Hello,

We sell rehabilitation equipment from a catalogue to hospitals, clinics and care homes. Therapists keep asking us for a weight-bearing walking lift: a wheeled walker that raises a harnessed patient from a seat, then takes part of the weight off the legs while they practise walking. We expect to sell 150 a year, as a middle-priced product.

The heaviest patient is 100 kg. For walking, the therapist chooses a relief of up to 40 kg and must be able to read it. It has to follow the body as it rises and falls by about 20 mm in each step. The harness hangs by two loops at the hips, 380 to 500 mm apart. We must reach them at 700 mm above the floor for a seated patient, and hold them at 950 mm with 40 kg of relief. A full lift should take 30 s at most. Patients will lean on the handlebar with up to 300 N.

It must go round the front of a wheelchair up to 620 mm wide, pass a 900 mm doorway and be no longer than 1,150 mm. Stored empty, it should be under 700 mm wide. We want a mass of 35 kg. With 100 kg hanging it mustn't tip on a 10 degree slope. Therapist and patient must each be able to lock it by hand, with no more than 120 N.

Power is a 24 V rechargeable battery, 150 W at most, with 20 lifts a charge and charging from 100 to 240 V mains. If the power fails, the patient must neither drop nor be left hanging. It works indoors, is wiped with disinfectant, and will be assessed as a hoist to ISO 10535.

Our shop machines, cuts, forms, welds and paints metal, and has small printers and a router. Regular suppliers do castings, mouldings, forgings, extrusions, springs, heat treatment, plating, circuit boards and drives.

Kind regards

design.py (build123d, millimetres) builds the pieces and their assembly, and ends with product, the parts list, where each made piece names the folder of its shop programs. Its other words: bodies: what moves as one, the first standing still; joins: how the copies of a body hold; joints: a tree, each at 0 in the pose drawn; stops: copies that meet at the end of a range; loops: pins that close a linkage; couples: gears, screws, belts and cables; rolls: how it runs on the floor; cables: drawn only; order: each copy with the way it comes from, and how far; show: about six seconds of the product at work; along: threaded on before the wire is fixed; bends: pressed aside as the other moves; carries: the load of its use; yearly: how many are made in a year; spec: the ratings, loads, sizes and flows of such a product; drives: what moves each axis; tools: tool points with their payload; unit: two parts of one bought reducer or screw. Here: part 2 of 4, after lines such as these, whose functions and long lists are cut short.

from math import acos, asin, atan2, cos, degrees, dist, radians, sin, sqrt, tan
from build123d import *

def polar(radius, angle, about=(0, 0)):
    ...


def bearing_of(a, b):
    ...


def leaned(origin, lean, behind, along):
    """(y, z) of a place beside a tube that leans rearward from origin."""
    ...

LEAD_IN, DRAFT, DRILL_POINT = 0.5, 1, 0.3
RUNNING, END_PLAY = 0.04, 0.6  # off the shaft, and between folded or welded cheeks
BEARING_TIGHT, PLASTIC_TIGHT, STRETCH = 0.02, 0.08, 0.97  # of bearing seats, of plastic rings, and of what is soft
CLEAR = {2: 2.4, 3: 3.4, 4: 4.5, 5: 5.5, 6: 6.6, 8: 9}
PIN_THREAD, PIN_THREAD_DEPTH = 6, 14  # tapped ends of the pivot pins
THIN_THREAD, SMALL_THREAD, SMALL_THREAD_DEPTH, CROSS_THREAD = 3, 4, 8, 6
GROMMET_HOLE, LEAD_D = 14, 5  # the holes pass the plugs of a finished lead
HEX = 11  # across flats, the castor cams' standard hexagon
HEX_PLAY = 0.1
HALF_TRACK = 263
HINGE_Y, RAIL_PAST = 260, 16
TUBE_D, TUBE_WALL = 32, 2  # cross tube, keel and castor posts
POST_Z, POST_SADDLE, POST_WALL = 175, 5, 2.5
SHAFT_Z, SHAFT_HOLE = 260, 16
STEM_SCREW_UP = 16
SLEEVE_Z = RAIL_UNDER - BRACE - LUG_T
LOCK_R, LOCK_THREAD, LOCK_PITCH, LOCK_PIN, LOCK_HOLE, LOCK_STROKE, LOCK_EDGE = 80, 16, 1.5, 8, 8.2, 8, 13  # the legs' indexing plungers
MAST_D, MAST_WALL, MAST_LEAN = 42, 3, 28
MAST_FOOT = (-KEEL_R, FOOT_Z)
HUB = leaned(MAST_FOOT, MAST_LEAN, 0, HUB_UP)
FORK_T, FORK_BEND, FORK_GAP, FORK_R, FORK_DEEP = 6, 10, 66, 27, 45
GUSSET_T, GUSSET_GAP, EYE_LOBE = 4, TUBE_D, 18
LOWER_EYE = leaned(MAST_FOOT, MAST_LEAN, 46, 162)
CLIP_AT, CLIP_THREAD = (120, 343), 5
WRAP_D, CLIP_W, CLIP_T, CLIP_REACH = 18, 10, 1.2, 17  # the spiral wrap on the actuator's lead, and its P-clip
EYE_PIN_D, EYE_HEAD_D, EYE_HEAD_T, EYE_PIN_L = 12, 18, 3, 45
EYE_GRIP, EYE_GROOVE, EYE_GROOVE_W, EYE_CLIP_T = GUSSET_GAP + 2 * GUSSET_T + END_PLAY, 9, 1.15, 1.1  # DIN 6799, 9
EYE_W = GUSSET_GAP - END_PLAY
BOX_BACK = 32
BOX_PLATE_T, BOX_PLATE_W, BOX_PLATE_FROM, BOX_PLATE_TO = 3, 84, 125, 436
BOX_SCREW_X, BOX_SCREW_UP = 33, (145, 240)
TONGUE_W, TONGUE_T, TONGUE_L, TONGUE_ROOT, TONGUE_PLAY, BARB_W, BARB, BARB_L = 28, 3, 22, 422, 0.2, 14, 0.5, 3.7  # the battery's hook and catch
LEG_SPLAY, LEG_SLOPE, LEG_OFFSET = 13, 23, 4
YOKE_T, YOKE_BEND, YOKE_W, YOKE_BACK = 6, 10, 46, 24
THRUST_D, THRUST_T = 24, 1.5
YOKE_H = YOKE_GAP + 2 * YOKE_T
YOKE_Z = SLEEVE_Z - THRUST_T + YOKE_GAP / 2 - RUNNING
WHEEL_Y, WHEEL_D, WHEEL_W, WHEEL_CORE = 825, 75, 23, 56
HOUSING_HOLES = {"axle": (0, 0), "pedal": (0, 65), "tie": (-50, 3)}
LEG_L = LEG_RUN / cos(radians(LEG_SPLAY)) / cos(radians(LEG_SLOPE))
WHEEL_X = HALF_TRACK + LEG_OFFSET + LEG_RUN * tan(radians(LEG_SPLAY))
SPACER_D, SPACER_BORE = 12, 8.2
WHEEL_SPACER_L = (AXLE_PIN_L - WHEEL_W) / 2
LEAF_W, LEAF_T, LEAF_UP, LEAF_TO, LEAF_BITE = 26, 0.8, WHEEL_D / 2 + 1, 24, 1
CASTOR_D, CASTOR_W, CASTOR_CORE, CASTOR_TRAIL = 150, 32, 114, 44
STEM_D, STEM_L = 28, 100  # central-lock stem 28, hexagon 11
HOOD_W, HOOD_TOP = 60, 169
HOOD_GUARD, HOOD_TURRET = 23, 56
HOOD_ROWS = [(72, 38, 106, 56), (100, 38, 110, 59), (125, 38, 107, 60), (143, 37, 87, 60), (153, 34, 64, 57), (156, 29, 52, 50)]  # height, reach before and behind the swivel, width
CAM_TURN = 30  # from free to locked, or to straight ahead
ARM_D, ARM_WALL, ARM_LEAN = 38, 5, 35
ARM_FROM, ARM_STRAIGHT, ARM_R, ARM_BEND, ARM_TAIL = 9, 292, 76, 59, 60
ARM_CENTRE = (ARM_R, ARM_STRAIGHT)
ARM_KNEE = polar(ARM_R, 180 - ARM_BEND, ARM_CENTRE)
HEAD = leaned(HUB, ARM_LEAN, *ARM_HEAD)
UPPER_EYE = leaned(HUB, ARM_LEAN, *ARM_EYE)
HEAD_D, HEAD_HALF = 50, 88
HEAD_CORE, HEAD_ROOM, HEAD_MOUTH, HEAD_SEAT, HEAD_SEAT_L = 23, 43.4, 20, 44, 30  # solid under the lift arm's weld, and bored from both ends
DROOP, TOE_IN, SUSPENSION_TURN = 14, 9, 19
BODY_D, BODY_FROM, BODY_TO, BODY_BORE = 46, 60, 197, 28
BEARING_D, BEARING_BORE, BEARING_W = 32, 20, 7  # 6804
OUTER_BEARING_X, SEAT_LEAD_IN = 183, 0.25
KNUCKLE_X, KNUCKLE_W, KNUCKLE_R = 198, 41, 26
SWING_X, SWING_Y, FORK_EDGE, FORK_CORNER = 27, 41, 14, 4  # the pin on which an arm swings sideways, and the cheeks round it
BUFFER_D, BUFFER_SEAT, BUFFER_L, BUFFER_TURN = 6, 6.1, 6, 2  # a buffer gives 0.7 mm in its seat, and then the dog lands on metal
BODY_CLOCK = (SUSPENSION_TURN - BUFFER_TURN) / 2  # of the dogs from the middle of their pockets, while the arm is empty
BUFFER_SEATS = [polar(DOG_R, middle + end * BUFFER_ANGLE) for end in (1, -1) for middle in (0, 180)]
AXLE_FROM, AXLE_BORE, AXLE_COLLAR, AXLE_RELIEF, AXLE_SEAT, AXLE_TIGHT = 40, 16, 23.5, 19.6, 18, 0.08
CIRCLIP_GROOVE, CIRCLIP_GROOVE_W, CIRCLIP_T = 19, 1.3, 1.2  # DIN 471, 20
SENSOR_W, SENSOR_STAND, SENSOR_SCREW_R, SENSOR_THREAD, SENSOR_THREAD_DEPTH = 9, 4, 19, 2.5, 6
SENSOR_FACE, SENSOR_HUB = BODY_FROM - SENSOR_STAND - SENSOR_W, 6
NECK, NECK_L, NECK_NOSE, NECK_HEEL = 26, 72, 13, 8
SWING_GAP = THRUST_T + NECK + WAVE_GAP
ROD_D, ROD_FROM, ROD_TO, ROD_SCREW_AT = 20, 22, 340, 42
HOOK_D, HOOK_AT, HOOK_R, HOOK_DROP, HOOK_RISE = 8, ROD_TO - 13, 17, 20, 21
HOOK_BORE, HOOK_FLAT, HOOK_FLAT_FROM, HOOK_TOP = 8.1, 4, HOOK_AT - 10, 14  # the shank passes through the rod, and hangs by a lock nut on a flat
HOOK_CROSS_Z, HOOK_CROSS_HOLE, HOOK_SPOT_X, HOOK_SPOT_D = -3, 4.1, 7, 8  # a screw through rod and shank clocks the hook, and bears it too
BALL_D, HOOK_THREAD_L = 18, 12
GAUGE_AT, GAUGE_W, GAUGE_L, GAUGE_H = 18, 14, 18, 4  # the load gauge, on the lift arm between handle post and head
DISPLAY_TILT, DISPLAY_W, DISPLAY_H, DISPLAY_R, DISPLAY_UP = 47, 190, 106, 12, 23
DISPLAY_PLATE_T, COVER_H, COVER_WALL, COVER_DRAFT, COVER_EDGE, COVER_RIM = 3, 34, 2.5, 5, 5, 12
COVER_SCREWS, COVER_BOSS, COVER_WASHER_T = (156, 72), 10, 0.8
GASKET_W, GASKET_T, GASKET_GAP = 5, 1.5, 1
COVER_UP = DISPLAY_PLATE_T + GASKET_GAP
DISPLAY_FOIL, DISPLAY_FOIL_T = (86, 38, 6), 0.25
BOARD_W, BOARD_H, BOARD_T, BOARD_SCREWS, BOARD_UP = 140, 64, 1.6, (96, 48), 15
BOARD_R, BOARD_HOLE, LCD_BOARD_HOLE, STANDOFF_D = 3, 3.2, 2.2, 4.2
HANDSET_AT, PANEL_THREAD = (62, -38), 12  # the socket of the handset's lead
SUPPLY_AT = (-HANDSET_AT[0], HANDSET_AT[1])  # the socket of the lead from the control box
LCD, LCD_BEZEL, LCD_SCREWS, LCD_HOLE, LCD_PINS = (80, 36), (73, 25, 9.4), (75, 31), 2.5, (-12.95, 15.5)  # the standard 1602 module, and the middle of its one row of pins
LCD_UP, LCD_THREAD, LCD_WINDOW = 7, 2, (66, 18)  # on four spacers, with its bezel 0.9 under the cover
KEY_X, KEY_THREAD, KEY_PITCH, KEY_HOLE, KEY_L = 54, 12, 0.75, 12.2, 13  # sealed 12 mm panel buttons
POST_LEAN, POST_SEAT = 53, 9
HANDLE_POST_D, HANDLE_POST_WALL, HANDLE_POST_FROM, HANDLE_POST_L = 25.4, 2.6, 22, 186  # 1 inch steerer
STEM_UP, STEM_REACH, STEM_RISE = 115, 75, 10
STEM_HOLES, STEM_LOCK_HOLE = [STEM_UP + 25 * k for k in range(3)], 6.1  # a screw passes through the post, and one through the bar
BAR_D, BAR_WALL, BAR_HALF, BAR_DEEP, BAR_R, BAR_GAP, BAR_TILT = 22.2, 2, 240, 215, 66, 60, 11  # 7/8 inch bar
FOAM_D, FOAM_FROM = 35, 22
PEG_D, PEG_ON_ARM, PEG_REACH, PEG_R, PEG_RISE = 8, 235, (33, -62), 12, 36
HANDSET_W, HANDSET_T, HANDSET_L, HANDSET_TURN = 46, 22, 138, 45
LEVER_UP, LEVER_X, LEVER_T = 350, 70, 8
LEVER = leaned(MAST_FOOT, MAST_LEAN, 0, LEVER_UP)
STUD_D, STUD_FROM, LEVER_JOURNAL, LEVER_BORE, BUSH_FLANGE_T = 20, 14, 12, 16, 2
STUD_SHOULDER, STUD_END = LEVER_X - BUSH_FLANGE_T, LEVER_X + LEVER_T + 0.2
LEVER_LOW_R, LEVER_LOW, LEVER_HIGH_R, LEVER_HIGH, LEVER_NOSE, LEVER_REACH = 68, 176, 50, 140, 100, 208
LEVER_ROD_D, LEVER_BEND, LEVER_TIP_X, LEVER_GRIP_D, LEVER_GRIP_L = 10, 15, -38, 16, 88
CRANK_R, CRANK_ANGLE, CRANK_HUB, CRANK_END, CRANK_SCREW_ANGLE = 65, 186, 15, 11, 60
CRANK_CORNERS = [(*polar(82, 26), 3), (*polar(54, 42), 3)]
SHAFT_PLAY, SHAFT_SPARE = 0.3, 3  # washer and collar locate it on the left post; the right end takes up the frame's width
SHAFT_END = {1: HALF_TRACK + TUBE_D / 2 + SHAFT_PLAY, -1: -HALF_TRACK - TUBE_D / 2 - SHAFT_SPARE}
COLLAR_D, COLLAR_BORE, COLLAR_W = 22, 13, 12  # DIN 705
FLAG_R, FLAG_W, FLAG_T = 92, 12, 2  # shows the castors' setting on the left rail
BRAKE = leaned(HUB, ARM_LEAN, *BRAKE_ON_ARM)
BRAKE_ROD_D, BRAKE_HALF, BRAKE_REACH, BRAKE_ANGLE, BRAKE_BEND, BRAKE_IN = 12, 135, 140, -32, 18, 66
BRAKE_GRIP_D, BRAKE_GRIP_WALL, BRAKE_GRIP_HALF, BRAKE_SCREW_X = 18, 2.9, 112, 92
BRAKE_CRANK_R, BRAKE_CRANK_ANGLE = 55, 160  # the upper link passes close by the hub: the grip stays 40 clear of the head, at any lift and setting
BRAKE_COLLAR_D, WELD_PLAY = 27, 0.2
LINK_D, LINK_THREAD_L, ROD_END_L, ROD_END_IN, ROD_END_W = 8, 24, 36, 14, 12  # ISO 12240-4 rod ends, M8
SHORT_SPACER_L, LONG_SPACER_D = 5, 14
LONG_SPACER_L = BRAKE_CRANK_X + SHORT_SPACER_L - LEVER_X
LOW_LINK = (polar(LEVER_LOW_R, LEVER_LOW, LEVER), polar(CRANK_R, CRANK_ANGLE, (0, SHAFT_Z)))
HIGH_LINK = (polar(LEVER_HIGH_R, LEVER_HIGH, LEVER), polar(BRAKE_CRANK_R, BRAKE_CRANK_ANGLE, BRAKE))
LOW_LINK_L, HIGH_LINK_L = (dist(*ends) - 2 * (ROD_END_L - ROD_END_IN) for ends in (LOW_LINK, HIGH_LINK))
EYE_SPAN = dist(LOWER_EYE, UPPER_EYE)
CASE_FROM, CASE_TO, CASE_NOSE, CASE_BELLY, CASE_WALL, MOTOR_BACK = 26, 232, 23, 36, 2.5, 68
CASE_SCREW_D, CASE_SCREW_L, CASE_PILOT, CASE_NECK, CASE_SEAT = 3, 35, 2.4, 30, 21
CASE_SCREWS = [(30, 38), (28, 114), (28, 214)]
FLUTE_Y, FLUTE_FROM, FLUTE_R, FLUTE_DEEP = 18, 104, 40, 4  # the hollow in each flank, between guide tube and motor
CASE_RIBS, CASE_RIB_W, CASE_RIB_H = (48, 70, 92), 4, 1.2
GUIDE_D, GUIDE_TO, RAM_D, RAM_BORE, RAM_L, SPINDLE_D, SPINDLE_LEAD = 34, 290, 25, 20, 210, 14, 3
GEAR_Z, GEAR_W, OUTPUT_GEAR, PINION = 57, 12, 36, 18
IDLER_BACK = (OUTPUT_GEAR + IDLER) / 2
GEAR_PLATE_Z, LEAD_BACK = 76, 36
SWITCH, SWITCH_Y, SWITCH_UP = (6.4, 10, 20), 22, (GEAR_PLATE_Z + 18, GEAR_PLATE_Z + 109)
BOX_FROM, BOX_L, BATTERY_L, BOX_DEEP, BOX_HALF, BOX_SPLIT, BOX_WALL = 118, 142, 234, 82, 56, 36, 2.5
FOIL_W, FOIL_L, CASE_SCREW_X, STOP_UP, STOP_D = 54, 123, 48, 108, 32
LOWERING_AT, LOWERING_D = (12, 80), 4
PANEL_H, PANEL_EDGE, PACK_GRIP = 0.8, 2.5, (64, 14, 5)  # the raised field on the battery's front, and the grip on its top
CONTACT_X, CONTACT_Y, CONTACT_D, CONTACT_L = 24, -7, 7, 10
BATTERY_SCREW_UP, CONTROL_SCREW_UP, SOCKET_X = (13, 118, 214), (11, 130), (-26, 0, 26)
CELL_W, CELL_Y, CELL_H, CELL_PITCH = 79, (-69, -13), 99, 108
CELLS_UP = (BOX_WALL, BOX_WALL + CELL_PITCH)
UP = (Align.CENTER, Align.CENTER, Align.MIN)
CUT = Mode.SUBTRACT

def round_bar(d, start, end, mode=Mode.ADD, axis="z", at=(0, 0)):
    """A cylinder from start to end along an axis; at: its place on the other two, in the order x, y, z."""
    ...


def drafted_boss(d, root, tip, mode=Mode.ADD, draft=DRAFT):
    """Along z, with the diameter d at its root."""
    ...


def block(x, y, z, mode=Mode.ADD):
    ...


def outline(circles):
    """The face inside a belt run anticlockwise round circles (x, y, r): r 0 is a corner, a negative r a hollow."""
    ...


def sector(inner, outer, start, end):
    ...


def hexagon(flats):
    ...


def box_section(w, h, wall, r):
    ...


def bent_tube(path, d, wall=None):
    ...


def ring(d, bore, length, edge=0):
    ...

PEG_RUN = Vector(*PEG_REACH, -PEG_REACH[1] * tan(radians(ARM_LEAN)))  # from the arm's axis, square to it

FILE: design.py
def make_arm_rod():
    """y counts from the swing pin."""
    with BuildPart() as part:
        round_bar(ROD_D - RUNNING, ROD_FROM, ROD_TO, axis="y")
        chamfer(part.edges().filter_by(GeomType.CIRCLE), 2 * LEAD_IN)
        round_bar(CROSS_THREAD, -ROD_D, ROD_D, CUT, at=(0, ROD_SCREW_AT))
        round_bar(HOOK_BORE, -ROD_D, ROD_D, CUT, at=(0, HOOK_AT))
        block((-ROD_D, ROD_D), (HOOK_FLAT_FROM, ROD_TO), (HOOK_FLAT, ROD_D), CUT)
        for d, start in ((SMALL_THREAD, -ROD_D), (HOOK_CROSS_HOLE, 0), (HOOK_SPOT_D, HOOK_SPOT_X)):
            round_bar(d, start, ROD_D, CUT, "x", (HOOK_AT, HOOK_CROSS_Z))
    return part.part


HOOK_LOW = (HOOK_R, -HOOK_DROP)  # centre of the cradle
HOOK_TIP = (2 * HOOK_R, HOOK_RISE - HOOK_DROP)


def make_hook():
    """Lies in its own xy plane, about the rod's axis: x runs on along the arm."""
    with BuildPart() as part:
        with BuildLine() as path:
            Line((0, HOOK_TOP), (0, -HOOK_DROP))
            cradle = CenterArc(HOOK_LOW, HOOK_R, 180, 180)
            Line(cradle @ 1, HOOK_TIP)
        add(bent_tube(path.wire(), HOOK_D))
        round_bar(HOOK_CROSS_HOLE, -HOOK_D, HOOK_D, CUT, at=(0, HOOK_CROSS_Z))
    return part.part


# Display
def cover_skin(inset):
    with BuildPart() as part:
        with BuildSketch():
            RectangleRounded(DISPLAY_W - 2 * inset, DISPLAY_H - 2 * inset, DISPLAY_R - inset)
        extrude(amount=COVER_H - inset, taper=COVER_DRAFT)
        fillet(part.edges().group_by(Axis.Z)[-1], COVER_EDGE - inset)
    return part.part


def make_display_cover():
    with BuildPart() as part:
        with BuildSketch():
            RectangleRounded(DISPLAY_W, DISPLAY_H, DISPLAY_R)
        extrude(amount=COVER_RIM, taper=DRAFT)
        add(cover_skin(0))
        fillet(part.faces().filter_by(Plane.XY).sort_by(Axis.Z)[1].inner_wires()[0].edges(), 0.7)
        add(cover_skin(COVER_WALL), mode=CUT)
        with GridLocations(*COVER_SCREWS, 2, 2):
            drafted_boss(COVER_BOSS, COVER_H - 1, -GASKET_GAP)  # they bottom on the plate, and set the gasket's squeeze
        fillet(part.edges().filter_by(GeomType.CIRCLE).filter_by(lambda e: e.is_closed and abs(e.center().Z - COVER_H + COVER_WALL) < 0.01), 0.8)
        with GridLocations(*COVER_SCREWS, 2, 2):
            for mouth in (COVER_H, -GASKET_GAP):
                drafted_boss(CLEAR[SMALL_THREAD] + 0.3, mouth, (COVER_H - GASKET_GAP) / 2, CUT, DRAFT / 2)
        with Locations((0, 0, COVER_H)):
            Box(*LCD_WINDOW, 4 * COVER_WALL, mode=CUT)
            with GridLocations(2 * KEY_X, 0, 2, 1):
                Cylinder(KEY_HOLE / 2, 4 * COVER_WALL, mode=CUT)
    return part.part


def make_display_gasket():
    with BuildPart() as part:
        extrude(box_section(DISPLAY_W, DISPLAY_H, GASKET_W, DISPLAY_R), amount=GASKET_T)
    return part.part


def make_display_foil():
    """Clear and self-adhesive: it seals the window, and ends short of both keys."""
    with BuildPart() as part:
        with BuildSketch():
            RectangleRounded(*DISPLAY_FOIL)
        extrude(amount=DISPLAY_FOIL_T)
    return part.part


def make_display_board():
    with BuildPart() as part:
        with BuildSketch():
            RectangleRounded(BOARD_W, BOARD_H, BOARD_R)
            with GridLocations(*BOARD_SCREWS, 2, 2):
                Circle(BOARD_HOLE / 2, mode=CUT)
            with GridLocations(*LCD_SCREWS, 2, 2):
                Circle(LCD_BOARD_HOLE / 2, mode=CUT)
        extrude(amount=BOARD_T)
    return part.part


# Handlebar
def make_handle_post():
    with BuildPart() as part:
        add(ring(HANDLE_POST_D, HANDLE_POST_D - 2 * HANDLE_POST_WALL, HANDLE_POST_L))
        for up in STEM_HOLES:
            round_bar(STEM_LOCK_HOLE, -HANDLE_POST_D, HANDLE_POST_D, CUT, "x", (0, up - HANDLE_POST_FROM))
    return part.part


BAR_CORNERS = [(BAR_HALF, 0), (BAR_HALF, BAR_DEEP), (BAR_GAP, BAR_DEEP)]
BAR_LOCK = Rot(POST_LEAN + STEM_RISE + BAR_TILT, 0, 0)  # y runs along the stem


def make_handlebar():
    with BuildPart() as part:
        with BuildLine() as path:
            FilletPolyline(*[(-x, y) for x, y in reversed(BAR_CORNERS)], *BAR_CORNERS, radius=BAR_R)
        add(bent_tube(path.wire(), BAR_D, BAR_WALL))
        with Locations(BAR_LOCK):
            round_bar(STEM_LOCK_HOLE, -BAR_D, BAR_D, CUT, "y")
    return part.part


# Brake linkage
def make_brake_shaft():
    with BuildPart() as part:
        extrude(Plane.XY.offset(SHAFT_END[-1]) * hexagon(HEX), amount=SHAFT_END[1] - SHAFT_END[-1])
        for side, end in SHAFT_END.items():
            round_bar(PIN_THREAD, end - side * PIN_THREAD_DEPTH, end, CUT)
    return part.part


def crank_outline(radius, corners=()):
    return outline([(0, 0, CRANK_HUB), (radius, 0, CRANK_END), *corners])


def make_shaft_crank():
    with BuildPart() as part:
        extrude(crank_outline(CRANK_R, CRANK_CORNERS), amount=LEVER_T)
        extrude(hexagon(HEX + HEX_PLAY), amount=LEVER_T, mode=CUT)
        round_bar(LINK_D, 0, LEVER_T, CUT, at=(CRANK_R, 0))
        with Locations(Rot(0, 0, CRANK_SCREW_ANGLE)):
            round_bar(SMALL_THREAD, 0, 2 * CRANK_HUB, CUT, "y", (0, LEVER_T / 2))
    return part.part


def make_brake_flag():
    """Stands upright on the hexagon shaft while the castors are free."""
    with BuildPart() as part:
        with BuildSketch():
            add(outline([(0, 0, COLLAR_D / 2), (FLAG_W / 2 - 2, FLAG_R - FLAG_W, 2), (0, FLAG_R - 2, 2), (2 - FLAG_W / 2, FLAG_R - FLAG_W, 2)]))
            add(Rot(0, 0, CRANK_ANGLE) * hexagon(HEX + 2 * HEX_PLAY), mode=CUT)
        extrude(amount=FLAG_T)
    return part.part


def make_bar_crank():
    with BuildPart() as part:
        extrude(crank_outline(BRAKE_CRANK_R), amount=LEVER_T)
        round_bar(BRAKE_ROD_D + WELD_PLAY, 0, LEVER_T, CUT)
        round_bar(LINK_D, 0, LEVER_T, CUT, at=(BRAKE_CRANK_R, 0))
    return part.part


def make_bar_collar():
    return ring(BRAKE_COLLAR_D, BRAKE_ROD_D + WELD_PLAY, LEVER_T)


LEVER_JOINTS = [(LEVER_HIGH_R, 0), polar(LEVER_LOW_R, LEVER_LOW - LEVER_HIGH)]


def make_lever_plate():
    """x points along the hand rod."""
    with BuildPart() as part:
        extrude(outline([(0, 0, 20), (LEVER_NOSE - 3, -8, 3), (LEVER_NOSE - 3, 8, 3), (*polar(LEVER_LOW_R + 4, (LEVER_LOW - LEVER_HIGH) / 2), -8), (*LEVER_JOINTS[1], CRANK_END)]), amount=LEVER_T)
        round_bar(LEVER_BORE, 0, LEVER_T, CUT)
        for joint in LEVER_JOINTS:
            round_bar(LINK_D, 0, LEVER_T, CUT, at=joint)
    return part.part


LEVER_ACROSS = LEVER_X + LEVER_T / 2 - LEVER_TIP_X


def make_lever_rod():
    with BuildLine() as path:
        FilletPolyline((LEVER_NOSE, 0, 0), (LEVER_REACH, 0, 0), (LEVER_REACH, 0, -LEVER_ACROSS), radius=LEVER_BEND)
    return bent_tube(path.wire(), LEVER_ROD_D)


def make_brake_bar():
    """One half of the patient's brake bar: it turns about x."""
    with BuildLine() as path:
        FilletPolyline((BRAKE_IN, 0), (BRAKE_HALF, 0), (BRAKE_HALF, BRAKE_REACH), (BRAKE_IN, BRAKE_REACH), radius=BRAKE_BEND)
    return bent_tube(path.wire(), BRAKE_ROD_D)


def make_brake_grip():
    with BuildPart() as part:
        round_bar(BRAKE_GRIP_D, -BRAKE_GRIP_HALF, BRAKE_GRIP_HALF, axis="x")
        round_bar(BRAKE_GRIP_D - 2 * BRAKE_GRIP_WALL, -BRAKE_GRIP_HALF, BRAKE_GRIP_HALF, CUT, "x")
        for side in (1, -1):
            round_bar(THIN_THREAD, -BRAKE_GRIP_D, 0, CUT, at=(side * BRAKE_SCREW_X, 0))
    return part.part


def make_link(length):
    with BuildPart() as part:
        round_bar(LINK_D, 0, length, axis="x")
    return part.part


def make_lower_link():
    return make_link(LOW_LINK_L)


def make_upper_link():
    return make_link(HIGH_LINK_L)


def make_short_spacer():
    return ring(SPACER_D, SPACER_BORE, SHORT_SPACER_L)


def make_long_spacer():
    return ring(LONG_SPACER_D, SPACER_BORE, LONG_SPACER_L)


# Standard parts
def button_screw(d, length):
    """ISO 7380."""
    head, high, key = {3: (5.7, 1.65, 2), 4: (7.6, 2.2, 2.5), 5: (9.5, 2.75, 3), 6: (10.5, 3.3, 4), 8: (14, 4.4, 5)}[d]
    with BuildPart() as part:
        with BuildSketch(Plane.XZ):
            with BuildLine():
                Polyline((0.22 * head, high), (0, high), (0, -length), (d / 2 - 0.1 * d, -length), (d / 2, 0.1 * d - length), (d / 2, 0), (head / 2, 0), (head / 2, 0.15 * high))
                RadiusArc((head / 2, 0.15 * high), (0.22 * head, high), -0.6 * head)
            make_face()
        revolve(axis=Axis.Z)
        extrude(Plane.XY.offset(high) * hexagon(key), amount=-0.6 * high, mode=CUT)
    return part.part


def cap_screw(d, length):
    """ISO 4762."""
    head, key = {2: (3.8, 1.5), 2.5: (4.5, 2), 5: (8.5, 4), 6: (10, 5), 8: (13, 6)}[d]
    with BuildPart() as part:
        round_bar(head, 0, d)
        round_bar(d, -length, 0)
        rims = part.edges().filter_by(GeomType.CIRCLE).sort_by(Axis.Z)
        chamfer([rims[0], rims[-1]], 0.08 * d)
        extrude(Plane.XY.offset(d) * hexagon(key), amount=-0.55 * d, mode=CUT)
    return part.part


def set_screw(d, length):
    """ISO 4026."""
    with BuildPart() as part:
        round_bar(d, -length, 0)
        chamfer(part.edges().sort_by(Axis.Z)[0], 0.12 * d)
        extrude(hexagon(d / 2), amount=-0.4 * d, mode=CUT)
    return part.part


def thin_nut(d, flats, high):
    """ISO 4035, or ISO 4032 in the smallest sizes."""
    with BuildPart() as part:
        extrude(hexagon(flats), amount=high)
        round_bar(d, 0, high, CUT)
    return part.part


def make_lock_nut():
    """ISO 7040, M8."""
    with BuildPart() as part:
        round_bar(12.2, 0, 9.2)
        chamfer(part.edges().sort_by(Axis.Z)[-1], 0.9)
        extrude(hexagon(13), amount=6.8)
        round_bar(HOOK_D, 0, 9.2, CUT)
    return part.part


def make_cable_clip():
    """About its screw, with z = 0 on the gusset: the lead runs along y."""
    loop = (-CLIP_REACH, WRAP_D / 2 + CLIP_T)
    with BuildPart() as part:
        round_bar(WRAP_D + 2 * CLIP_T, -CLIP_W / 2, CLIP_W / 2, axis="y", at=loop)
        block((-CLIP_REACH, 0), (-CLIP_W / 2, CLIP_W / 2), (0, 2 * CLIP_T))
        round_bar(CLIP_W, 0, 2 * CLIP_T)
        round_bar(WRAP_D, -CLIP_W, CLIP_W, CUT, "y", loop)
        round_bar(CLEAR[CLIP_THREAD], 0, 2 * CLIP_T, CUT)
    return part.part


PLUNGER_NOSE, PLUNGER_BACK = YOKE_T + 1, 14


def make_plunger_body():
    """Pin 8, with a short thread for plate: its thread points to -z."""
    with BuildPart() as part:
        round_bar(LOCK_THREAD, -PLUNGER_NOSE, PLUNGER_BACK)
        extrude(hexagon(19), amount=6)
        round_bar(LOCK_PIN + RUNNING, -PLUNGER_NOSE, PLUNGER_BACK, CUT)
        round_bar(11, 0, LOCK_STROKE + 2, CUT)
    return part.part


def make_plunger_pin():
    with BuildPart() as part:
        round_bar(33, 8, 26)
        fillet(part.edges().sort_by(Axis.Z)[-1], 5)
        round_bar(LOCK_THREAD + 1, 8, PLUNGER_BACK + 1, CUT)
        round_bar(LOCK_PIN, -PLUNGER_NOSE - LOCK_STROKE, PLUNGER_BACK + 1)
        chamfer(part.edges().sort_by(Axis.Z)[0], LEAD_IN)
        round_bar(10.9, 0, 2)
    return part.part


def make_shaft_collar():
    """About its set screw, which comes along y."""
    with BuildPart() as part:
        round_bar(COLLAR_D, -COLLAR_W / 2, COLLAR_W / 2)
        round_bar(COLLAR_BORE, -COLLAR_W, COLLAR_W, CUT)
        chamfer(part.edges().filter_by(GeomType.CIRCLE), LEAD_IN)
        round_bar(CROSS_THREAD, 0, COLLAR_D, CUT, "y")
    return part.part


def make_buffer():
    with BuildPart() as part:
        round_bar(BUFFER_D, 0, BUFFER_L, axis="x")
    return part.part


def make_e_clip():
    """DIN 6799, 9."""
    with BuildPart() as part:
        add(ring(18.5, EYE_GROOVE, EYE_CLIP_T))
        block((0, 10), (-3.8, 3.8), (0, EYE_CLIP_T), CUT)
    return part.part


def make_circlip():
    with BuildPart() as part:
        add(ring(AXLE_COLLAR, CIRCLIP_GROOVE, CIRCLIP_T))
        block((0, AXLE_COLLAR), (-1, 1), (0, CIRCLIP_T), CUT)
    return part.part


def flanged_bush(bore, d, length, flange_d, flange_t):
    with BuildPart() as part:
        round_bar(d, 0, length)
        chamfer(part.edges().sort_by(Axis.Z)[-1], LEAD_IN)
        round_bar(flange_d, -flange_t, 0)
        round_bar(bore, -flange_t, length, CUT)
    return part.part


def end_plug(bore, d, length=12, head=4):
    with BuildPart() as part:
        round_bar(d, 0, head)
        fillet(part.edges().sort_by(Axis.Z)[-1], head - 1)
        round_bar(bore / STRETCH, -length, 0)
        round_bar(bore - 4, -length, 0, CUT)
    return part.part


SOCKET_FLANGE, SOCKET_END = 3, 11


def panel_socket(d):
    """Stands on the plate, through which its panel thread points to -z."""
    with BuildPart() as part:
        round_bar(PANEL_THREAD, -9, 0)
        extrude(hexagon(16), amount=SOCKET_FLANGE)
        round_bar(d, SOCKET_FLANGE, SOCKET_END)
    return part.part


def screw_plug(d, body, reach):
    with BuildPart() as part:
        round_bar(body, SOCKET_FLANGE + 1, reach - 10)
        with Locations((0, 0, reach - 10)):
            Cone(body / 2, LEAD_D / 2 + 1, 10, align=UP)
        round_bar(d, SOCKET_FLANGE + 1, SOCKET_END, CUT)
    return part.part


def make_grommet():
    with BuildPart() as part:
        round_bar(GROMMET_HOLE + 4, 0, 2)
        fillet(part.edges().sort_by(Axis.Z)[-1], 1)
        round_bar(GROMMET_HOLE / STRETCH, -6, 0)
        round_bar(LEAD_D + 0.2, -6, 2, CUT)
    return part.part


def make_rod_end():
    with BuildPart() as part:
        round_bar(22, -4.5, 4.5)
        round_bar(12.5, 9, ROD_END_L, axis="x")
        round_bar(16, ROD_END_L - 5, ROD_END_L, axis="x")
        Sphere(8, mode=CUT)
        round_bar(LINK_D, ROD_END_L - ROD_END_IN - 3, ROD_END_L, CUT, "x")
    return part.part


def make_rod_end_ball():
    with BuildPart() as part:
        Sphere(7.95)
        Box(20, 20, ROD_END_W, mode=Mode.INTERSECT)
        round_bar(LINK_D, -ROD_END_W, ROD_END_W, CUT)
    return part.part


def tyre(d, core, width, crown):
    with BuildPart() as part:
        round_bar(d, -width / 2, width / 2)
        fillet(part.edges().filter_by(GeomType.CIRCLE), crown)
        round_bar(core, -width, width, CUT)
    return part.part


def make_rear_wheel():
    with BuildPart() as part:
        round_bar(WHEEL_CORE, -WHEEL_W / 2, WHEEL_W / 2)
        round_bar(18, -WHEEL_W, WHEEL_W, CUT)
        for side in (1, -1):
            round_bar(22 - PLASTIC_TIGHT, side * WHEEL_SPACER_L / 2, side * WHEEL_W, CUT)  # seats for 608 bearings
    return part.part


def make_castor_stem():
    """Stands about its flange's top face. The cam's lug runs in a pocket that ends its turn."""
    cam_z = SHAFT_Z - POST_Z
    with BuildPart() as part:
        round_bar(STEM_D, 0, STEM_L)
        chamfer(part.edges().sort_by(Axis.Z)[-1], 2)
        round_bar(52, HOOD_TOP - POST_Z + 0.1, 0)
        round_bar(16, -18, 0)
        round_bar(24, -22, -18)
        round_bar(14, -STEM_D, STEM_D, CUT, "x", (0, cam_z))
        round_bar(19.1, -7.1, 7.1, CUT, "x", (0, cam_z))
        extrude(Plane.YZ * Pos(0, cam_z) * sector(5, 13.2, -105 - CAM_TURN, -75 + CAM_TURN), amount=5.1, both=True, mode=CUT)
        round_bar(6, -STEM_D, -3, CUT, "y", (0, STEM_SCREW_UP))
    return part.part


def make_castor_cam():
    with BuildPart() as part:
        round_bar(19, -7, 7, axis="x")
        extrude(Plane.YZ * sector(8, 13, -105, -75), amount=5, both=True)
        extrude(Plane.YZ * Rot(0, 0, CRANK_ANGLE) * hexagon(HEX + HEX_PLAY), amount=8, both=True, mode=CUT)
    return part.part


def make_castor_hood():
    """Stands on the floor under its swivel axis, and trails toward +y."""
    axle = (CASTOR_TRAIL, CASTOR_D / 2)
    with BuildPart() as part:
        for z, front, back, width in HOOD_ROWS:
            with BuildSketch(Plane.XY.offset(z)):
                r = width / 3
                add(outline([(-r / 2, r - front, r), (r / 2, r - front, r), (2, back - r, r), (-2, back - r, r)]))
        loft()
        with BuildPart() as turret:
            round_bar(HOOD_TURRET, 135, HOOD_TOP)
            fillet(turret.edges().sort_by(Axis.Z)[-1], 2)
        with BuildSketch(Plane.YZ):
            add(outline([(-HOOD_W, HOOD_TOP + 1, 0), (-HOOD_W, 118, 0), (*axle, 0), (2 * axle[0] + HOOD_W, 142, 0), (2 * axle[0] + HOOD_W, HOOD_TOP + 1, 0)]))
        extrude(amount=HOOD_W, both=True, mode=Mode.INTERSECT)
        with BuildPart() as guards:
            round_bar(CASTOR_CORE - 2, -HOOD_GUARD, HOOD_GUARD, axis="x", at=axle)
            fillet(guards.edges().filter_by(GeomType.CIRCLE), 5)
        round_bar(CASTOR_D + 4, -CASTOR_W / 2 - 1, CASTOR_W / 2 + 1, CUT, "x", axle)
        round_bar(8, 1 - HOOD_GUARD, HOOD_GUARD - 1, axis="x", at=axle)
        round_bar(16.1, POST_Z - 18, HOOD_TOP, CUT)
        round_bar(24.2, POST_Z - 22.1, POST_Z - 17.9, CUT)
    return part.part


def make_castor_wheel():
    with BuildPart() as part:
        round_bar(CASTOR_CORE, -CASTOR_W / 2 + 1, CASTOR_W / 2 - 1)
        round_bar(20, -CASTOR_W / 2 - 0.9, CASTOR_W / 2 + 0.9)
        round_bar(8.06, -CASTOR_W, CASTOR_W, CUT)
    return part.part


def make_sensor_case():
    """x counts from the middle of the head."""
    with BuildPart() as part:
        face = BODY_FROM - SENSOR_STAND
        round_bar(HEAD_ROOM - 1, face - SENSOR_W, face, axis="x")
        round_bar(26.2, face - SENSOR_W, face, CUT, "x")
        for side in (1, -1):
            round_bar(4.8, face, BODY_FROM, axis="x", at=(0, side * SENSOR_SCREW_R))
            round_bar(2.7, face - SENSOR_W, BODY_FROM, CUT, "x", (0, side * SENSOR_SCREW_R))
    return part.part


def make_sensor_rotor():
    """About the set screw in its hub."""
    with BuildPart() as part:
        round_bar(26, -SENSOR_HUB / 2, SENSOR_HUB / 2 + SENSOR_W, axis="x")
        round_bar(BEARING_BORE + 0.1, -SENSOR_HUB, SENSOR_HUB + SENSOR_W, CUT, "x")
        round_bar(3, 0, BEARING_BORE, CUT)
    return part.part


def make_hook_ball():
    with BuildPart() as part:
        Sphere(BALL_D / 2)
        round_bar(HOOK_D, -BALL_D, 3, CUT)
    return part.part


def make_foam_grip():
    with BuildLine() as path:
        FilletPolyline((FOAM_FROM, 0), *BAR_CORNERS, radius=BAR_R)
    return bent_tube(path.wire(), FOAM_D, (FOAM_D - STRETCH * BAR_D) / 2)


def make_lever_grip():
    with BuildPart() as part:
        round_bar(LEVER_GRIP_D, -4, LEVER_GRIP_L - 4)
        fillet(part.edges().sort_by(Axis.Z)[0], 5)
        round_bar(STRETCH * LEVER_ROD_D, 0, LEVER_GRIP_L, CUT)
    return part.part


STEM_NOSE = Rot(STEM_RISE, 0, 0) * Pos(0, STEM_REACH, 0)
STEM_CAP_SCREWS = [STEM_NOSE * Pos(x, 7, z) * Rot(-90, 0, 0) for x in (-10, 10) for z in (-17, 17)]
STEM_PINCH_SCREWS = [Pos(7, -19, z) * Rot(0, 90, 0) for z in (-10, 10)]
STEM_LOCK_SCREWS = [Pos(16.5, 0, 0) * Rot(0, 90, 0), STEM_NOSE * Pos(0, 15, 0) * Rot(-90, 0, 0)]  # through the post, and through the bar
STEM_THREAD, STEM_SPOT = 6, 10.5


def stem_clamp(y):
    with BuildPart() as part:
        round_bar(BAR_D + 10, -18, 18, axis="x")
        with GridLocations(20, 0, 2, 1):
            for z in (-17, 17):
                round_bar(12, -16, 7, axis="y", at=(0, z))
        block((-20, 20), y, (-30, 30), Mode.INTERSECT)
    return part.part


def make_stem():
    """About the post, along z."""
    with BuildPart() as part:
        round_bar(HANDLE_POST_D + 10, -20, 20)
        for z in (-10, 10):
            round_bar(12, -15, 7, axis="x", at=(-19, z))
        with Locations(Rot(STEM_RISE, 0, 0)):
            round_bar(28, 0, STEM_REACH - 2, axis="y")
        with Locations(STEM_NOSE):
            add(stem_clamp((-20, -1)))
            round_bar(BAR_D, -30, 30, CUT, "x")
        round_bar(HANDLE_POST_D, -30, 30, CUT)
        block((-1, 1), (-30, 0), (-21, 21), CUT)
        with Locations(*STEM_CAP_SCREWS):
            round_bar(STEM_THREAD, -24, 0, CUT)
        with Locations(*STEM_PINCH_SCREWS):
            round_bar(STEM_THREAD, -24, 0, CUT)
            round_bar(CLEAR[STEM_THREAD], -7, 0, CUT)
        with Locations(*STEM_LOCK_SCREWS):
            round_bar(STEM_THREAD, -39, 0, CUT)
            round_bar(STEM_LOCK_HOLE, -15, 0, CUT)
        with Locations(*STEM_PINCH_SCREWS, STEM_LOCK_SCREWS[0]):
            round_bar(STEM_SPOT, 0, 20, CUT)
    return part.part


def make_stem_cap():
    with BuildPart() as part:
        with Locations(STEM_NOSE):
            add(stem_clamp((1, 20)))
            round_bar(BAR_D, -30, 30, CUT, "x")
        with Locations(*STEM_CAP_SCREWS):
            round_bar(CLEAR[STEM_THREAD], -20, 0, CUT)
        with Locations(STEM_LOCK_SCREWS[1]):
            round_bar(STEM_LOCK_HOLE, -15, 0, CUT)
        with Locations(*STEM_CAP_SCREWS, STEM_LOCK_SCREWS[1]):
            round_bar(STEM_SPOT, 0, 20, CUT)
    return part.part


def make_lcd():
    with BuildPart() as part:
        with Locations(LCD_PINS):
            Box(16 * 2.54, 2.54, LCD_UP, align=UP)
        with Locations((0, 0, LCD_UP)):
            Box(*LCD, BOARD_T, align=UP)
            with GridLocations(*LCD_SCREWS, 2, 2):
                round_bar(LCD_HOLE, 0, BOARD_T, CUT)
        with Locations((0, 0, LCD_UP + BOARD_T)):
            Box(*LCD_BEZEL, align=UP)
    return part.part

def make_key():
    """Its flange seals on the cover's face, at z = 0; the cap stands free, and sinks 1 mm under 3 N."""
    with BuildPart() as part:
        round_bar(15, 0, 1.5)
        chamfer(part.edges().sort_by(Axis.Z)[-1], 0.8)
        round_bar(9, 0, 3.5)
        fillet(part.edges().sort_by(Axis.Z)[-1], 1)
        round_bar(KEY_THREAD, -KEY_L, 0)
    return part.part


def make_load_gauge():
    """About the lift arm's axis, which runs along y."""
    with BuildPart() as part:
        block((-GAUGE_W / 2, GAUGE_W / 2), (-GAUGE_L / 2, GAUGE_L / 2), (0, ARM_D / 2 + GAUGE_H))
        fillet(part.edges().group_by(Axis.Z)[-1], 2)
        round_bar(ARM_D, -GAUGE_L, GAUGE_L, CUT, "y")
    return part.part


HANDSET_FACE = -PEG_D - HANDSET_T  # the handset hangs about its peg's tip, and faces -y
HANDSET_TOP = 28


def make_handset():
    with BuildPart() as part:
        block((-HANDSET_W / 2, HANDSET_W / 2), (HANDSET_FACE, -PEG_D), (HANDSET_TOP - HANDSET_L, HANDSET_TOP))
        fillet(part.edges().filter_by(Axis.Y), 7)
        fillet(part.edges().group_by(Axis.Y)[0] + part.edges().group_by(Axis.Y)[-1], 2.5)
        block((-7, 7), (-PEG_D, PEG_D), (-26, 3))
        round_bar(PEG_D + 0.2, -26, 0, CUT)
    return part.part


def make_handset_keypad():
    with BuildPart() as part:
        with BuildSketch(Plane.XZ.offset(-HANDSET_FACE)):
            with Locations((0, HANDSET_TOP - 45)):
                RectangleRounded(HANDSET_W - 6, 84, 4)
        extrude(amount=1)
    return part.part


def make_handset_key():
    with BuildPart() as part:
        with BuildSketch(Plane.XZ.offset(1 - HANDSET_FACE)):
            SlotOverall(22, 13, rotation=90)
        extrude(amount=1.5)
    return part.part


# The actuator: z runs from its lower eye to its upper one, and the motor lies at +y
def actuator_skin(inset):
    with BuildPart() as part:
        with BuildSketch(Plane.XY.offset(CASE_FROM + inset)):
            add(outline([(0, 0, CASE_NOSE - inset), (0, MOTOR_BACK + 4, CASE_BELLY - inset)]))
        extrude(amount=CASE_TO)
        split(bisect_by=Plane((0, 0, CASE_TO - inset), z_dir=(0, -0.1, -1)))
        fillet([e for e in part.edges() if e.bounding_box().size.Z < 30], 4.5 - inset)
        with Locations((actuator_flank(FLUTE_Y) + FLUTE_R - FLUTE_DEEP, FLUTE_Y, FLUTE_FROM)):
            Sphere(FLUTE_R + inset, mode=CUT)
            Cylinder(FLUTE_R + inset, CASE_TO, align=UP, mode=CUT)
    return part.part


def actuator_flank(y):
    """Half the case's width at y."""
    slope = (CASE_BELLY - CASE_NOSE) / (MOTOR_BACK + 4)
    return (CASE_NOSE + slope * y) / sqrt(1 - slope**2)


def actuator_half(screw_hole):
    with BuildPart() as part:
        add(actuator_skin(0))
        for z in CASE_RIBS:
            round_bar(2 * (CASE_NOSE + CASE_RIB_H), z, z + CASE_RIB_W)
        with BuildPart(mode=CUT):
            add(actuator_skin(CASE_WALL))
            for at in CASE_SCREWS:
                round_bar(10, 0, CASE_BELLY, CUT, "x", at)
        for y, z in CASE_SCREWS:
            round_bar(7, CASE_SEAT, CASE_BELLY, CUT, "x", (y, z))
            round_bar(screw_hole, 0, CASE_BELLY, CUT, "x", (y, z))
        round_bar(GUIDE_D, CASE_TO - 10, CASE_TO + 10, CUT)
        round_bar(CASE_NECK, 0, CASE_FROM + 10, CUT)
        round_bar(7, 0, CASE_FROM + 10, CUT, at=(0, LEAD_BACK))
        split(bisect_by=Plane.YZ)
    return part.part


def make_left_actuator_case():
    return actuator_half(CLEAR[CASE_SCREW_D])


def make_right_actuator_case():
    with BuildPart() as part:
        add(mirror(actuator_half(CASE_PILOT), Plane.YZ, mode=Mode.PRIVATE))
    return part.part


def make_case_screw():
    with BuildPart() as part:
        round_bar(CASE_SCREW_D, -CASE_SCREW_L, 0)
        round_bar(6, 0, 2.4)
        fillet(part.edges().sort_by(Axis.Z)[-1], 1.2)
        extrude(Plane.XY.offset(2.4) * hexagon(2.4), amount=-1.5, mode=CUT)
    return part.part


def make_actuator_frame():
    """Rear eye, thrust bearing seat and the two plates of the gear train."""
    with BuildPart() as part:
        round_bar(28, -EYE_W / 2, EYE_W / 2, axis="x")
        block((-EYE_W / 2, EYE_W / 2), (-11, 11), (0, 20))
        round_bar(CASE_NECK, 18, 42)
        round_bar(CASE_NECK + 4, CASE_FROM - 2, CASE_FROM)  # the case's floor is trapped between these two collars
        round_bar(CASE_NECK + 4, CASE_FROM + CASE_WALL, 42)
        round_bar(38, 40, GEAR_Z - 1)
        round_bar(EYE_PIN_D, -GUSSET_GAP, GUSSET_GAP, CUT, "x")
        plate = outline([(0, 0, CASE_NOSE - CASE_WALL), (0, MOTOR_BACK - 4, 32)])  # fills the case from flank to flank
        extrude(Plane.XY.offset(GEAR_Z - 5) * plate, amount=4)
        extrude(Plane.XY.offset(GEAR_PLATE_Z) * plate, amount=-5)
        for at in ((0, IDLER_BACK), (20, MOTOR_BACK + 8), (-20, MOTOR_BACK + 8)):
            round_bar(8, GEAR_Z - 2, GEAR_PLATE_Z - 1, at=at)
        round_bar(GUIDE_D + 5, GEAR_PLATE_Z, GEAR_PLATE_Z + 5)
        round_bar(GUIDE_D - PLASTIC_TIGHT, GEAR_PLATE_Z, GEAR_PLATE_Z + 5, CUT)
        round_bar(32, GEAR_Z - 11, GEAR_Z, CUT)
        round_bar(24, GEAR_Z - 14, GEAR_Z, CUT)
        round_bar(SPINDLE_D + 2, GEAR_Z, GEAR_PLATE_Z, CUT)
        round_bar(12, GEAR_Z, GEAR_PLATE_Z, CUT, at=(0, MOTOR_BACK))
    return part.part


def make_spindle():
    """Tr 14 x 3, with its gear."""
    with BuildPart() as part:
        round_bar(12, GEAR_Z - 11, GEAR_Z - 1)
        round_bar(17, GEAR_Z - 1, GEAR_Z)
        round_bar(OUTPUT_GEAR - 0.2, GEAR_Z, GEAR_Z + GEAR_W)
        round_bar(SPINDLE_D, GEAR_Z + GEAR_W, GUIDE_TO - 70)
    return part.part


def make_pinion():
    with BuildPart() as part:
        round_bar(PINION - 0.2, 0, GEAR_W)
        round_bar(8, GEAR_W, GEAR_W + 25)
    return part.part


def make_gear_motor():
    with BuildPart() as part:
        round_bar(52, 0, 42)
        round_bar(58, 42, 128)
        fillet(part.edges().sort_by(Axis.Z)[-1], 5)
        round_bar(20, 128, 134)
        round_bar(8.06, 0, GEAR_Z + GEAR_W + 25.1 - GEAR_PLATE_Z, CUT)
    return part.part


def make_guide_tube():
    with BuildPart() as part:
        round_bar(GUIDE_D, GEAR_PLATE_Z, GUIDE_TO)
        round_bar(GUIDE_D + 3, GUIDE_TO - 16, GUIDE_TO)  # the ring that is turned to lower it without power
        chamfer(part.edges().sort_by(Axis.Z)[-1], 1.5)
        with PolarLocations(GUIDE_D / 2 + 2, 12):
            round_bar(3, GUIDE_TO - 16, GUIDE_TO - 3, CUT)
        for z in SWITCH_UP:
            block((-5, 5), (0, GUIDE_D / 2 + 4), (z - 12, z + 12))
            with Locations((0, SWITCH_Y, z)):
                Box(*[size - PLASTIC_TIGHT for size in SWITCH], mode=CUT)
        round_bar(GUIDE_D - 4, GEAR_PLATE_Z, GUIDE_TO - 10, CUT)
        round_bar(RAM_D + 0.1, GEAR_PLATE_Z, GUIDE_TO, CUT)
    return part.part


def make_drive_nut():
    """Screws into the ram, and carries the safety nut in its foot."""
    with BuildPart() as part:
        round_bar(GUIDE_D - 4.1, -38, 0)
        round_bar(RAM_BORE, 0, 12)
        round_bar(RAM_D - PLASTIC_TIGHT, -38, -28, CUT)
        round_bar(SPINDLE_D + 0.1, -38, 12, CUT)
    return part.part


def make_ram():
    """About its eye."""
    with BuildPart() as part:
        round_bar(RAM_D, -RAM_L, -10)
        round_bar(RAM_BORE, -RAM_L, -30, CUT)
        round_bar(26, -EYE_W / 2, EYE_W / 2, axis="x")
        round_bar(EYE_PIN_D, -GUSSET_GAP, GUSSET_GAP, CUT, "x")
    return part.part


# Control box and battery: z runs up the mast, and the back lies on y = 0
def box_section_face(inset):
    corners = [(42, 0), (BOX_HALF, -30), (BOX_HALF, 13 - BOX_DEEP), (FOIL_W / 2 + 3, -BOX_DEEP)]
    with BuildSketch() as face:
        Polygon(*corners[::-1], *[(-x, y) for x, y in corners], align=None)
        fillet(face.vertices(), 4)
        if inset:
            offset(amount=-inset)
    return face.sketch


BOX_SEAM = BOX_SPLIT - BOX_DEEP
CASE_SCREW_Y = 15 - BOX_DEEP


def box_shell(length, front, screws):
    with BuildPart() as part:
        extrude(box_section_face(0), amount=length)
        fillet(part.edges().group_by(Axis.Z)[0] + part.edges().group_by(Axis.Z)[-1], 1.5)
        extrude(Plane.XY.offset(BOX_WALL) * box_section_face(BOX_WALL), amount=length - 2 * BOX_WALL, mode=CUT)
        for at in [(side * CASE_SCREW_X, z) for side in (1, -1) for z in screws]:
            round_bar(10, CASE_SCREW_Y - 3, -26, axis="y", at=at)
            round_bar(7, -BOX_DEEP, CASE_SCREW_Y, CUT, "y", at)
            round_bar(CLEAR[CASE_SCREW_D] if front else CASE_PILOT, CASE_SCREW_Y, -28, CUT, "y", at)
        split(bisect_by=Plane.XZ.offset(-BOX_SEAM), keep=Keep.TOP if front else Keep.BOTTOM)
    return part.part


def make_control_front():
    with BuildPart() as part:
        add(box_shell(BOX_L, True, CONTROL_SCREW_UP))
        round_bar(22, -BOX_DEEP, BOX_WALL - BOX_DEEP, CUT, "y", (0, STOP_UP))
        round_bar(LOWERING_D, -BOX_DEEP, BOX_WALL - BOX_DEEP, CUT, "y", LOWERING_AT)
        for x in SOCKET_X:
            round_bar(14, 0, BOX_WALL, CUT, at=(x, BOX_SEAM - 10))
    return part.part


def make_control_back():
    with BuildPart() as part:
        add(box_shell(BOX_L, False, CONTROL_SCREW_UP))
        for at in [(side * BOX_SCREW_X, z - BOX_FROM) for side in (1, -1) for z in BOX_SCREW_UP]:
            round_bar(11, -16, 0, axis="y", at=at)
            round_bar(5, -10, 0, CUT, "y", at)
        for side in (1, -1):
            round_bar(CONTACT_D, BOX_L, BOX_L + CONTACT_L, at=(side * CONTACT_X, CONTACT_Y))  # contact posts, which locate the battery
    return part.part


def make_control_board():
    """Two direction relays, the charger's transformer, the controller and three sockets."""
    with BuildPart() as part:
        block((-41, 41), (-16 - BOARD_T, -16), (8, BOX_L - 8))
        for x in (-32, -10):
            block((x, x + 16), (-38, -17), (34, 63))
        block((10, 38), (-44, -17), (40, 76))
        block((-20, -8), (-19.2, -17), (76, 88))
        round_bar(16, -42, -17, axis="y", at=(26, 92))
        block((-36, 36), (BOX_SEAM - 19, -17), (16, 26))
    return part.part


def make_plug():
    with BuildPart() as part:
        round_bar(14, -12, 16)
        with Locations((0, 0, -12)):
            Cone(4.5, 7, 16, align=(Align.CENTER, Align.CENTER, Align.MAX))
    return part.part


def make_stop_button():
    with BuildPart() as part:
        round_bar(STOP_D, 7, 20)
        fillet(part.edges().sort_by(Axis.Z)[-1], 3)
        with PolarLocations(STOP_D / 2 + 0.2, 24):
            round_bar(1.6, 7, 17, CUT)
        round_bar(28, 0.4, 4)
        round_bar(22, -BOX_WALL, 7)
        block((-15, 15), (-14, 14), (-34, -BOX_WALL))
    return part.part


def make_lowering_button():
    """Pressed with a pen: it works the lowering relay past handset, display board and controller."""
    x, z = LOWERING_AT
    with BuildPart() as part:
        block((x - 3, x + 3), (-20 - BOARD_T, -16 - BOARD_T), (z - 3, z + 3))
        round_bar(LOWERING_D - 0.2, 0.5 - BOX_DEEP, -20 - BOARD_T, axis="y", at=LOWERING_AT)
    return part.part


def make_control_keypad():
    with BuildPart() as part:
        with BuildSketch(Plane.XZ.offset(BOX_DEEP)):
            with Locations((0, BOX_L - PANEL_EDGE)):
                RectangleRounded(FOIL_W, FOIL_L, 1.5, align=(Align.CENTER, Align.MAX))
            with Locations((0, STOP_UP)):
                Circle(11, mode=CUT)
            with Locations((0, 46)):
                Rectangle(20, 16, mode=CUT)
            with Locations(LOWERING_AT):
                Circle(LOWERING_D / 2, mode=CUT)
        extrude(amount=0.4)
    return part.part


def make_charge_display():
    with BuildPart() as part:
        block((-10, 10), (-BOX_DEEP - 0.4, -BOX_DEEP), (38, 54))
    return part.part


def make_battery_back():
    """Its hook lies in the plate's notch, and a barb on the hook's tongue snaps into the slot below."""
    root, inner = TONGUE_ROOT - BOX_FROM - BOX_L, BOX_PLATE_T + TONGUE_PLAY
    tip, rise = root - TONGUE_L, BARB + TONGUE_PLAY
    with BuildPart() as part:
        add(box_shell(BATTERY_L, False, BATTERY_SCREW_UP))
        block((-TONGUE_W / 2, TONGUE_W / 2), (0, inner + TONGUE_T), (root, root + 12))
        block((-TONGUE_W / 2, TONGUE_W / 2), (inner, inner + TONGUE_T), (tip, root))
        with BuildSketch(Plane.YZ):
            Polygon((inner, tip), (inner, tip + BARB_L), (inner - rise, tip + BARB_L - rise), (inner - rise, tip + BARB_L - 2 * rise), align=None)
        extrude(amount=BARB_W / 2, both=True)
        for side in (1, -1):
            round_bar(CONTACT_D + 4, 1, CONTACT_L + BOX_WALL, at=(side * CONTACT_X, CONTACT_Y))
            round_bar(CONTACT_D + 0.2, 0, CONTACT_L + 0.2, CUT, at=(side * CONTACT_X, CONTACT_Y))
        with BuildPart() as grip:
            with Locations((0, -4, BATTERY_L - 1)):
                Box(*PACK_GRIP, align=(Align.CENTER, Align.MAX, Align.MIN))
            fillet(grip.edges().group_by(Axis.Z)[-1], 2)
        block((-36, 36), (-13, -1), (60, 64))  # ribs behind the cells
        block((-36, 36), (-13, -1), (160, 164))
    return part.part


def make_battery_front():
    with BuildPart() as part:
        add(box_shell(BATTERY_L, True, BATTERY_SCREW_UP))
        block((-FOIL_W / 2, FOIL_W / 2), (-BOX_DEEP - PANEL_H, 1 - BOX_DEEP), (PANEL_EDGE, BATTERY_L - PANEL_EDGE))
        for z in CELLS_UP:
            block((-20, 20), (1 - BOX_DEEP, BOX_SEAM - 4), (z + CELL_H, z + CELL_PITCH))  # ribs over and round the cells
            block((-BOX_HALF + 1, BOX_HALF - 1), (CELL_Y[0] + 2, BOX_SEAM - 4), (z + 50, z + 53))
            block((-28, 28), (1 - BOX_DEEP, CELL_Y[0]), (z + 50, z + 53))
            block((-CELL_W / 2, CELL_W / 2), CELL_Y, (z, z + CELL_H), CUT)
    return part.part


def make_cell():
    with BuildPart() as part:
        block((-CELL_W / 2, CELL_W / 2), CELL_Y, (0, CELL_H))
        fillet(part.edges().filter_by(Axis.Z), 2)
        for side in (1, -1):
            block((side * 28 - 2.4, side * 28 + 2.4), (-41.4, -40.6), (CELL_H, CELL_H + 6))
    return part.part


# Places
SIDES = (1, -1)  # left, then right
SIDE = Location(Plane.YZ)  # a flat piece stood up: its x and y become y and z
ACROSS, OVER = Rot(0, 90, 0), Rot(180, 0, 0)


def on_side(x, point, turn=0):
    return Pos(x, *point) * SIDE * Rot(0, 0, turn)


def facing(side):
    """Turns z outward."""
    return Rot(0, 90 * side, 0)


def turned_over(side):
    """Makes a right-hand copy of a piece that is symmetric about z = 0."""
    return Rot(0, 90 - 90 * side, 0)


def place(location, *point):
    return list((location * Pos(*point)).position)


def way(location, *direction):
    return list((location * Pos(*direction)).position - location.position)


MAST = Pos(0, *MAST_FOOT) * Rot(-MAST_LEAN, 0, 0)
CONTROL = MAST * Pos(0, -BOX_BACK, BOX_FROM)
BATTERY = CONTROL * Pos(0, 0, BOX_L)
ACTUATOR = Pos(0, *LOWER_EYE) * Rot(bearing_of(LOWER_EYE, UPPER_EYE) - 90, 0, 0)
RAM = ACTUATOR * Pos(0, 0, EYE_SPAN)
ARM = Pos(0, *HUB) * Rot(-ARM_LEAN, 0, 0)
SUSPENSION = Pos(0, *HEAD) * Rot(-DROOP, 0, 0)
SPRING_BODY = {s: SUSPENSION * Rot(-BODY_CLOCK, 0, 0) * Rot(0, 0, 90 - 90 * s) for s in SIDES}
KNUCKLE = {s: SUSPENSION * turned_over(s) * Pos(KNUCKLE_X, 0, 0) for s in SIDES}
SWING = {s: KNUCKLE[s] * Pos(SWING_X, SWING_Y, 0) * turned_over(s) for s in SIDES}
ROD = {s: SWING[s] * Rot(0, 0, s * TOE_IN) * Pos(0, 0, THRUST_T + (NECK - SWING_GAP) / 2) for s in SIDES}
SWING_PINS = [p * Pos(0, 0, KNUCKLE_R) * OVER for p in SWING.values()]
BUFFERS = [p * Pos(0, *at) for p in KNUCKLE.values() for at in BUFFER_SEATS]
GAUGE = ARM * Pos(0, *polar(GAUGE_AT, 90 - ARM_BEND, ARM_KNEE)) * Rot(90 - ARM_BEND, 0, 0)
DISPLAY = Pos(0, *HEAD) * Rot(-DISPLAY_TILT, 0, 0) * Pos(0, -DISPLAY_UP, HEAD_D / 2)
BOARD = DISPLAY * Pos(0, 0, BOARD_UP) * Rot(0, 0, 180)  # its y is up, and its x to the right, as the patient reads it
COVER = DISPLAY * Pos(0, 0, COVER_UP)
HANDSET_SOCKET, SUPPLY_SOCKET = (DISPLAY * Pos(*at) * OVER for at in (HANDSET_AT, SUPPLY_AT))
POST = Pos(0, *polar(ARM_R + ARM_D / 2, 90 + POST_SEAT, leaned(HUB, ARM_LEAN, *ARM_CENTRE))) * Rot(POST_LEAN, 0, 0)
STEM = POST * Pos(0, 0, STEM_UP)
HANDLEBAR = Pos((STEM * STEM_NOSE).position) * Rot(-BAR_TILT, 0, 0)
PEG = Pos(0, *leaned(HUB, ARM_LEAN, 0, PEG_ON_ARM))
HANDSET = PEG * Pos(PEG_RUN + (0, 0, PEG_RISE)) * Rot(0, 0, HANDSET_TURN)
CASTOR = {s: Pos(s * HALF_TRACK, 0, 0) for s in SIDES}
CASTOR_AXLE = {s: CASTOR[s] * Pos(0, CASTOR_TRAIL, CASTOR_D / 2) * ACROSS for s in SIDES}
SLEEVE = {s: Pos(s * HALF_TRACK, HINGE_Y, SLEEVE_Z) for s in SIDES}
YOKE = {s: Pos(s * HALF_TRACK, HINGE_Y, YOKE_Z) for s in SIDES}
HOUSING = {s: Pos(s * WHEEL_X, WHEEL_Y, WHEEL_D / 2) for s in SIDES}
LEG_LINE = Rot(0, 0, 90 - LEG_SPLAY) * Rot(0, LEG_SLOPE, 0)
LEG_MIDDLE = place(YOKE[1] * Pos(LEG_OFFSET, YOKE_BACK + YOKE_T, 0) * LEG_LINE, LEG_L / 2, 0, 0)
LEG = {s: Pos(s * LEG_MIDDLE[0], *LEG_MIDDLE[1:]) * Rot(90 - 90 * s, 0, 0) * LEG_LINE for s in SIDES}
LEVER_PLATE = on_side(LEVER_X, LEVER, LEVER_HIGH)
BRAKE_BAR = Pos(0, *BRAKE) * Rot(BRAKE_ANGLE, 0, 0)
LINK_X = (LEVER_X + LEVER_T + SHORT_SPACER_L + ROD_END_W / 2, LEVER_X + LEVER_T + LONG_SPACER_L + ROD_END_W / 2)
ROD_ENDS = [on_side(x, a, bearing_of(a, b)) for x, ends in zip(LINK_X, (LOW_LINK, HIGH_LINK)) for a, b in (ends, ends[::-1])]
WHEEL_PINS = [HOUSING[s] * Pos(0, *hole) for s in SIDES for hole in HOUSING_HOLES.values()]
LEAVES = [p * Pos(0, 0, LEAF_UP) * Rot(0, 0, 90) for p in HOUSING.values()]
WHEEL_BEARINGS = [HOUSING[s] * facing(end) * Pos(0, 0, WHEEL_SPACER_L / 2) for s in SIDES for end in SIDES]
ARM_BEARINGS = [SUSPENSION * facing(s) * Pos(0, 0, x) for s in SIDES for x in (BODY_FROM, OUTER_BEARING_X)]
SENSOR_HUBS = [SUSPENSION * Rot(0, 0, 90 - 90 * s) * Pos(SENSOR_FACE - SENSOR_HUB / 2, 0, 0) * OVER for s in SIDES]
EYE_PINS = [Pos(GUSSET_GAP / 2 + GUSSET_T, *eye) * facing(-1) for eye in (LOWER_EYE, UPPER_EYE)]
PIN_ENDS = [*[YOKE[s] * Pos(0, 0, YOKE_H / 2) for s in SIDES], *[Pos(s * (FORK_GAP / 2 + FORK_T), *HUB) * facing(s) for s in SIDES],
            *[Pos(SHAFT_END[s], 0, SHAFT_Z) * facing(s) for s in SIDES], Pos(STUD_END, *LEVER) * ACROSS]
PIN_FEET = [YOKE[s] * OVER * Pos(0, 0, YOKE_H / 2) for s in SIDES]
LOCKS = [YOKE[s] * Pos(0, -LOCK_R, -YOKE_H / 2) * OVER for s in SIDES]
FLAG_X = HALF_TRACK - TUBE_D / 2 - SHAFT_PLAY - COLLAR_W - FLAG_T / 2
COLLARS = [on_side(FLAG_X + s * (FLAG_T + COLLAR_W) / 2, (0, SHAFT_Z), CRANK_ANGLE) for s in SIDES]
CLIP_SEATS = [on_side(s * (GUSSET_GAP / 2 + GUSSET_T), CLIP_AT) * Rot(90 - 90 * s, 0, 0) for s in SIDES]
CORNERS = [(a / 2, b / 2) for a in SIDES for b in SIDES]
COVER_TOPS = [COVER * Pos(a * COVER_SCREWS[0], b * COVER_SCREWS[1], COVER_H) for a, b in CORNERS]
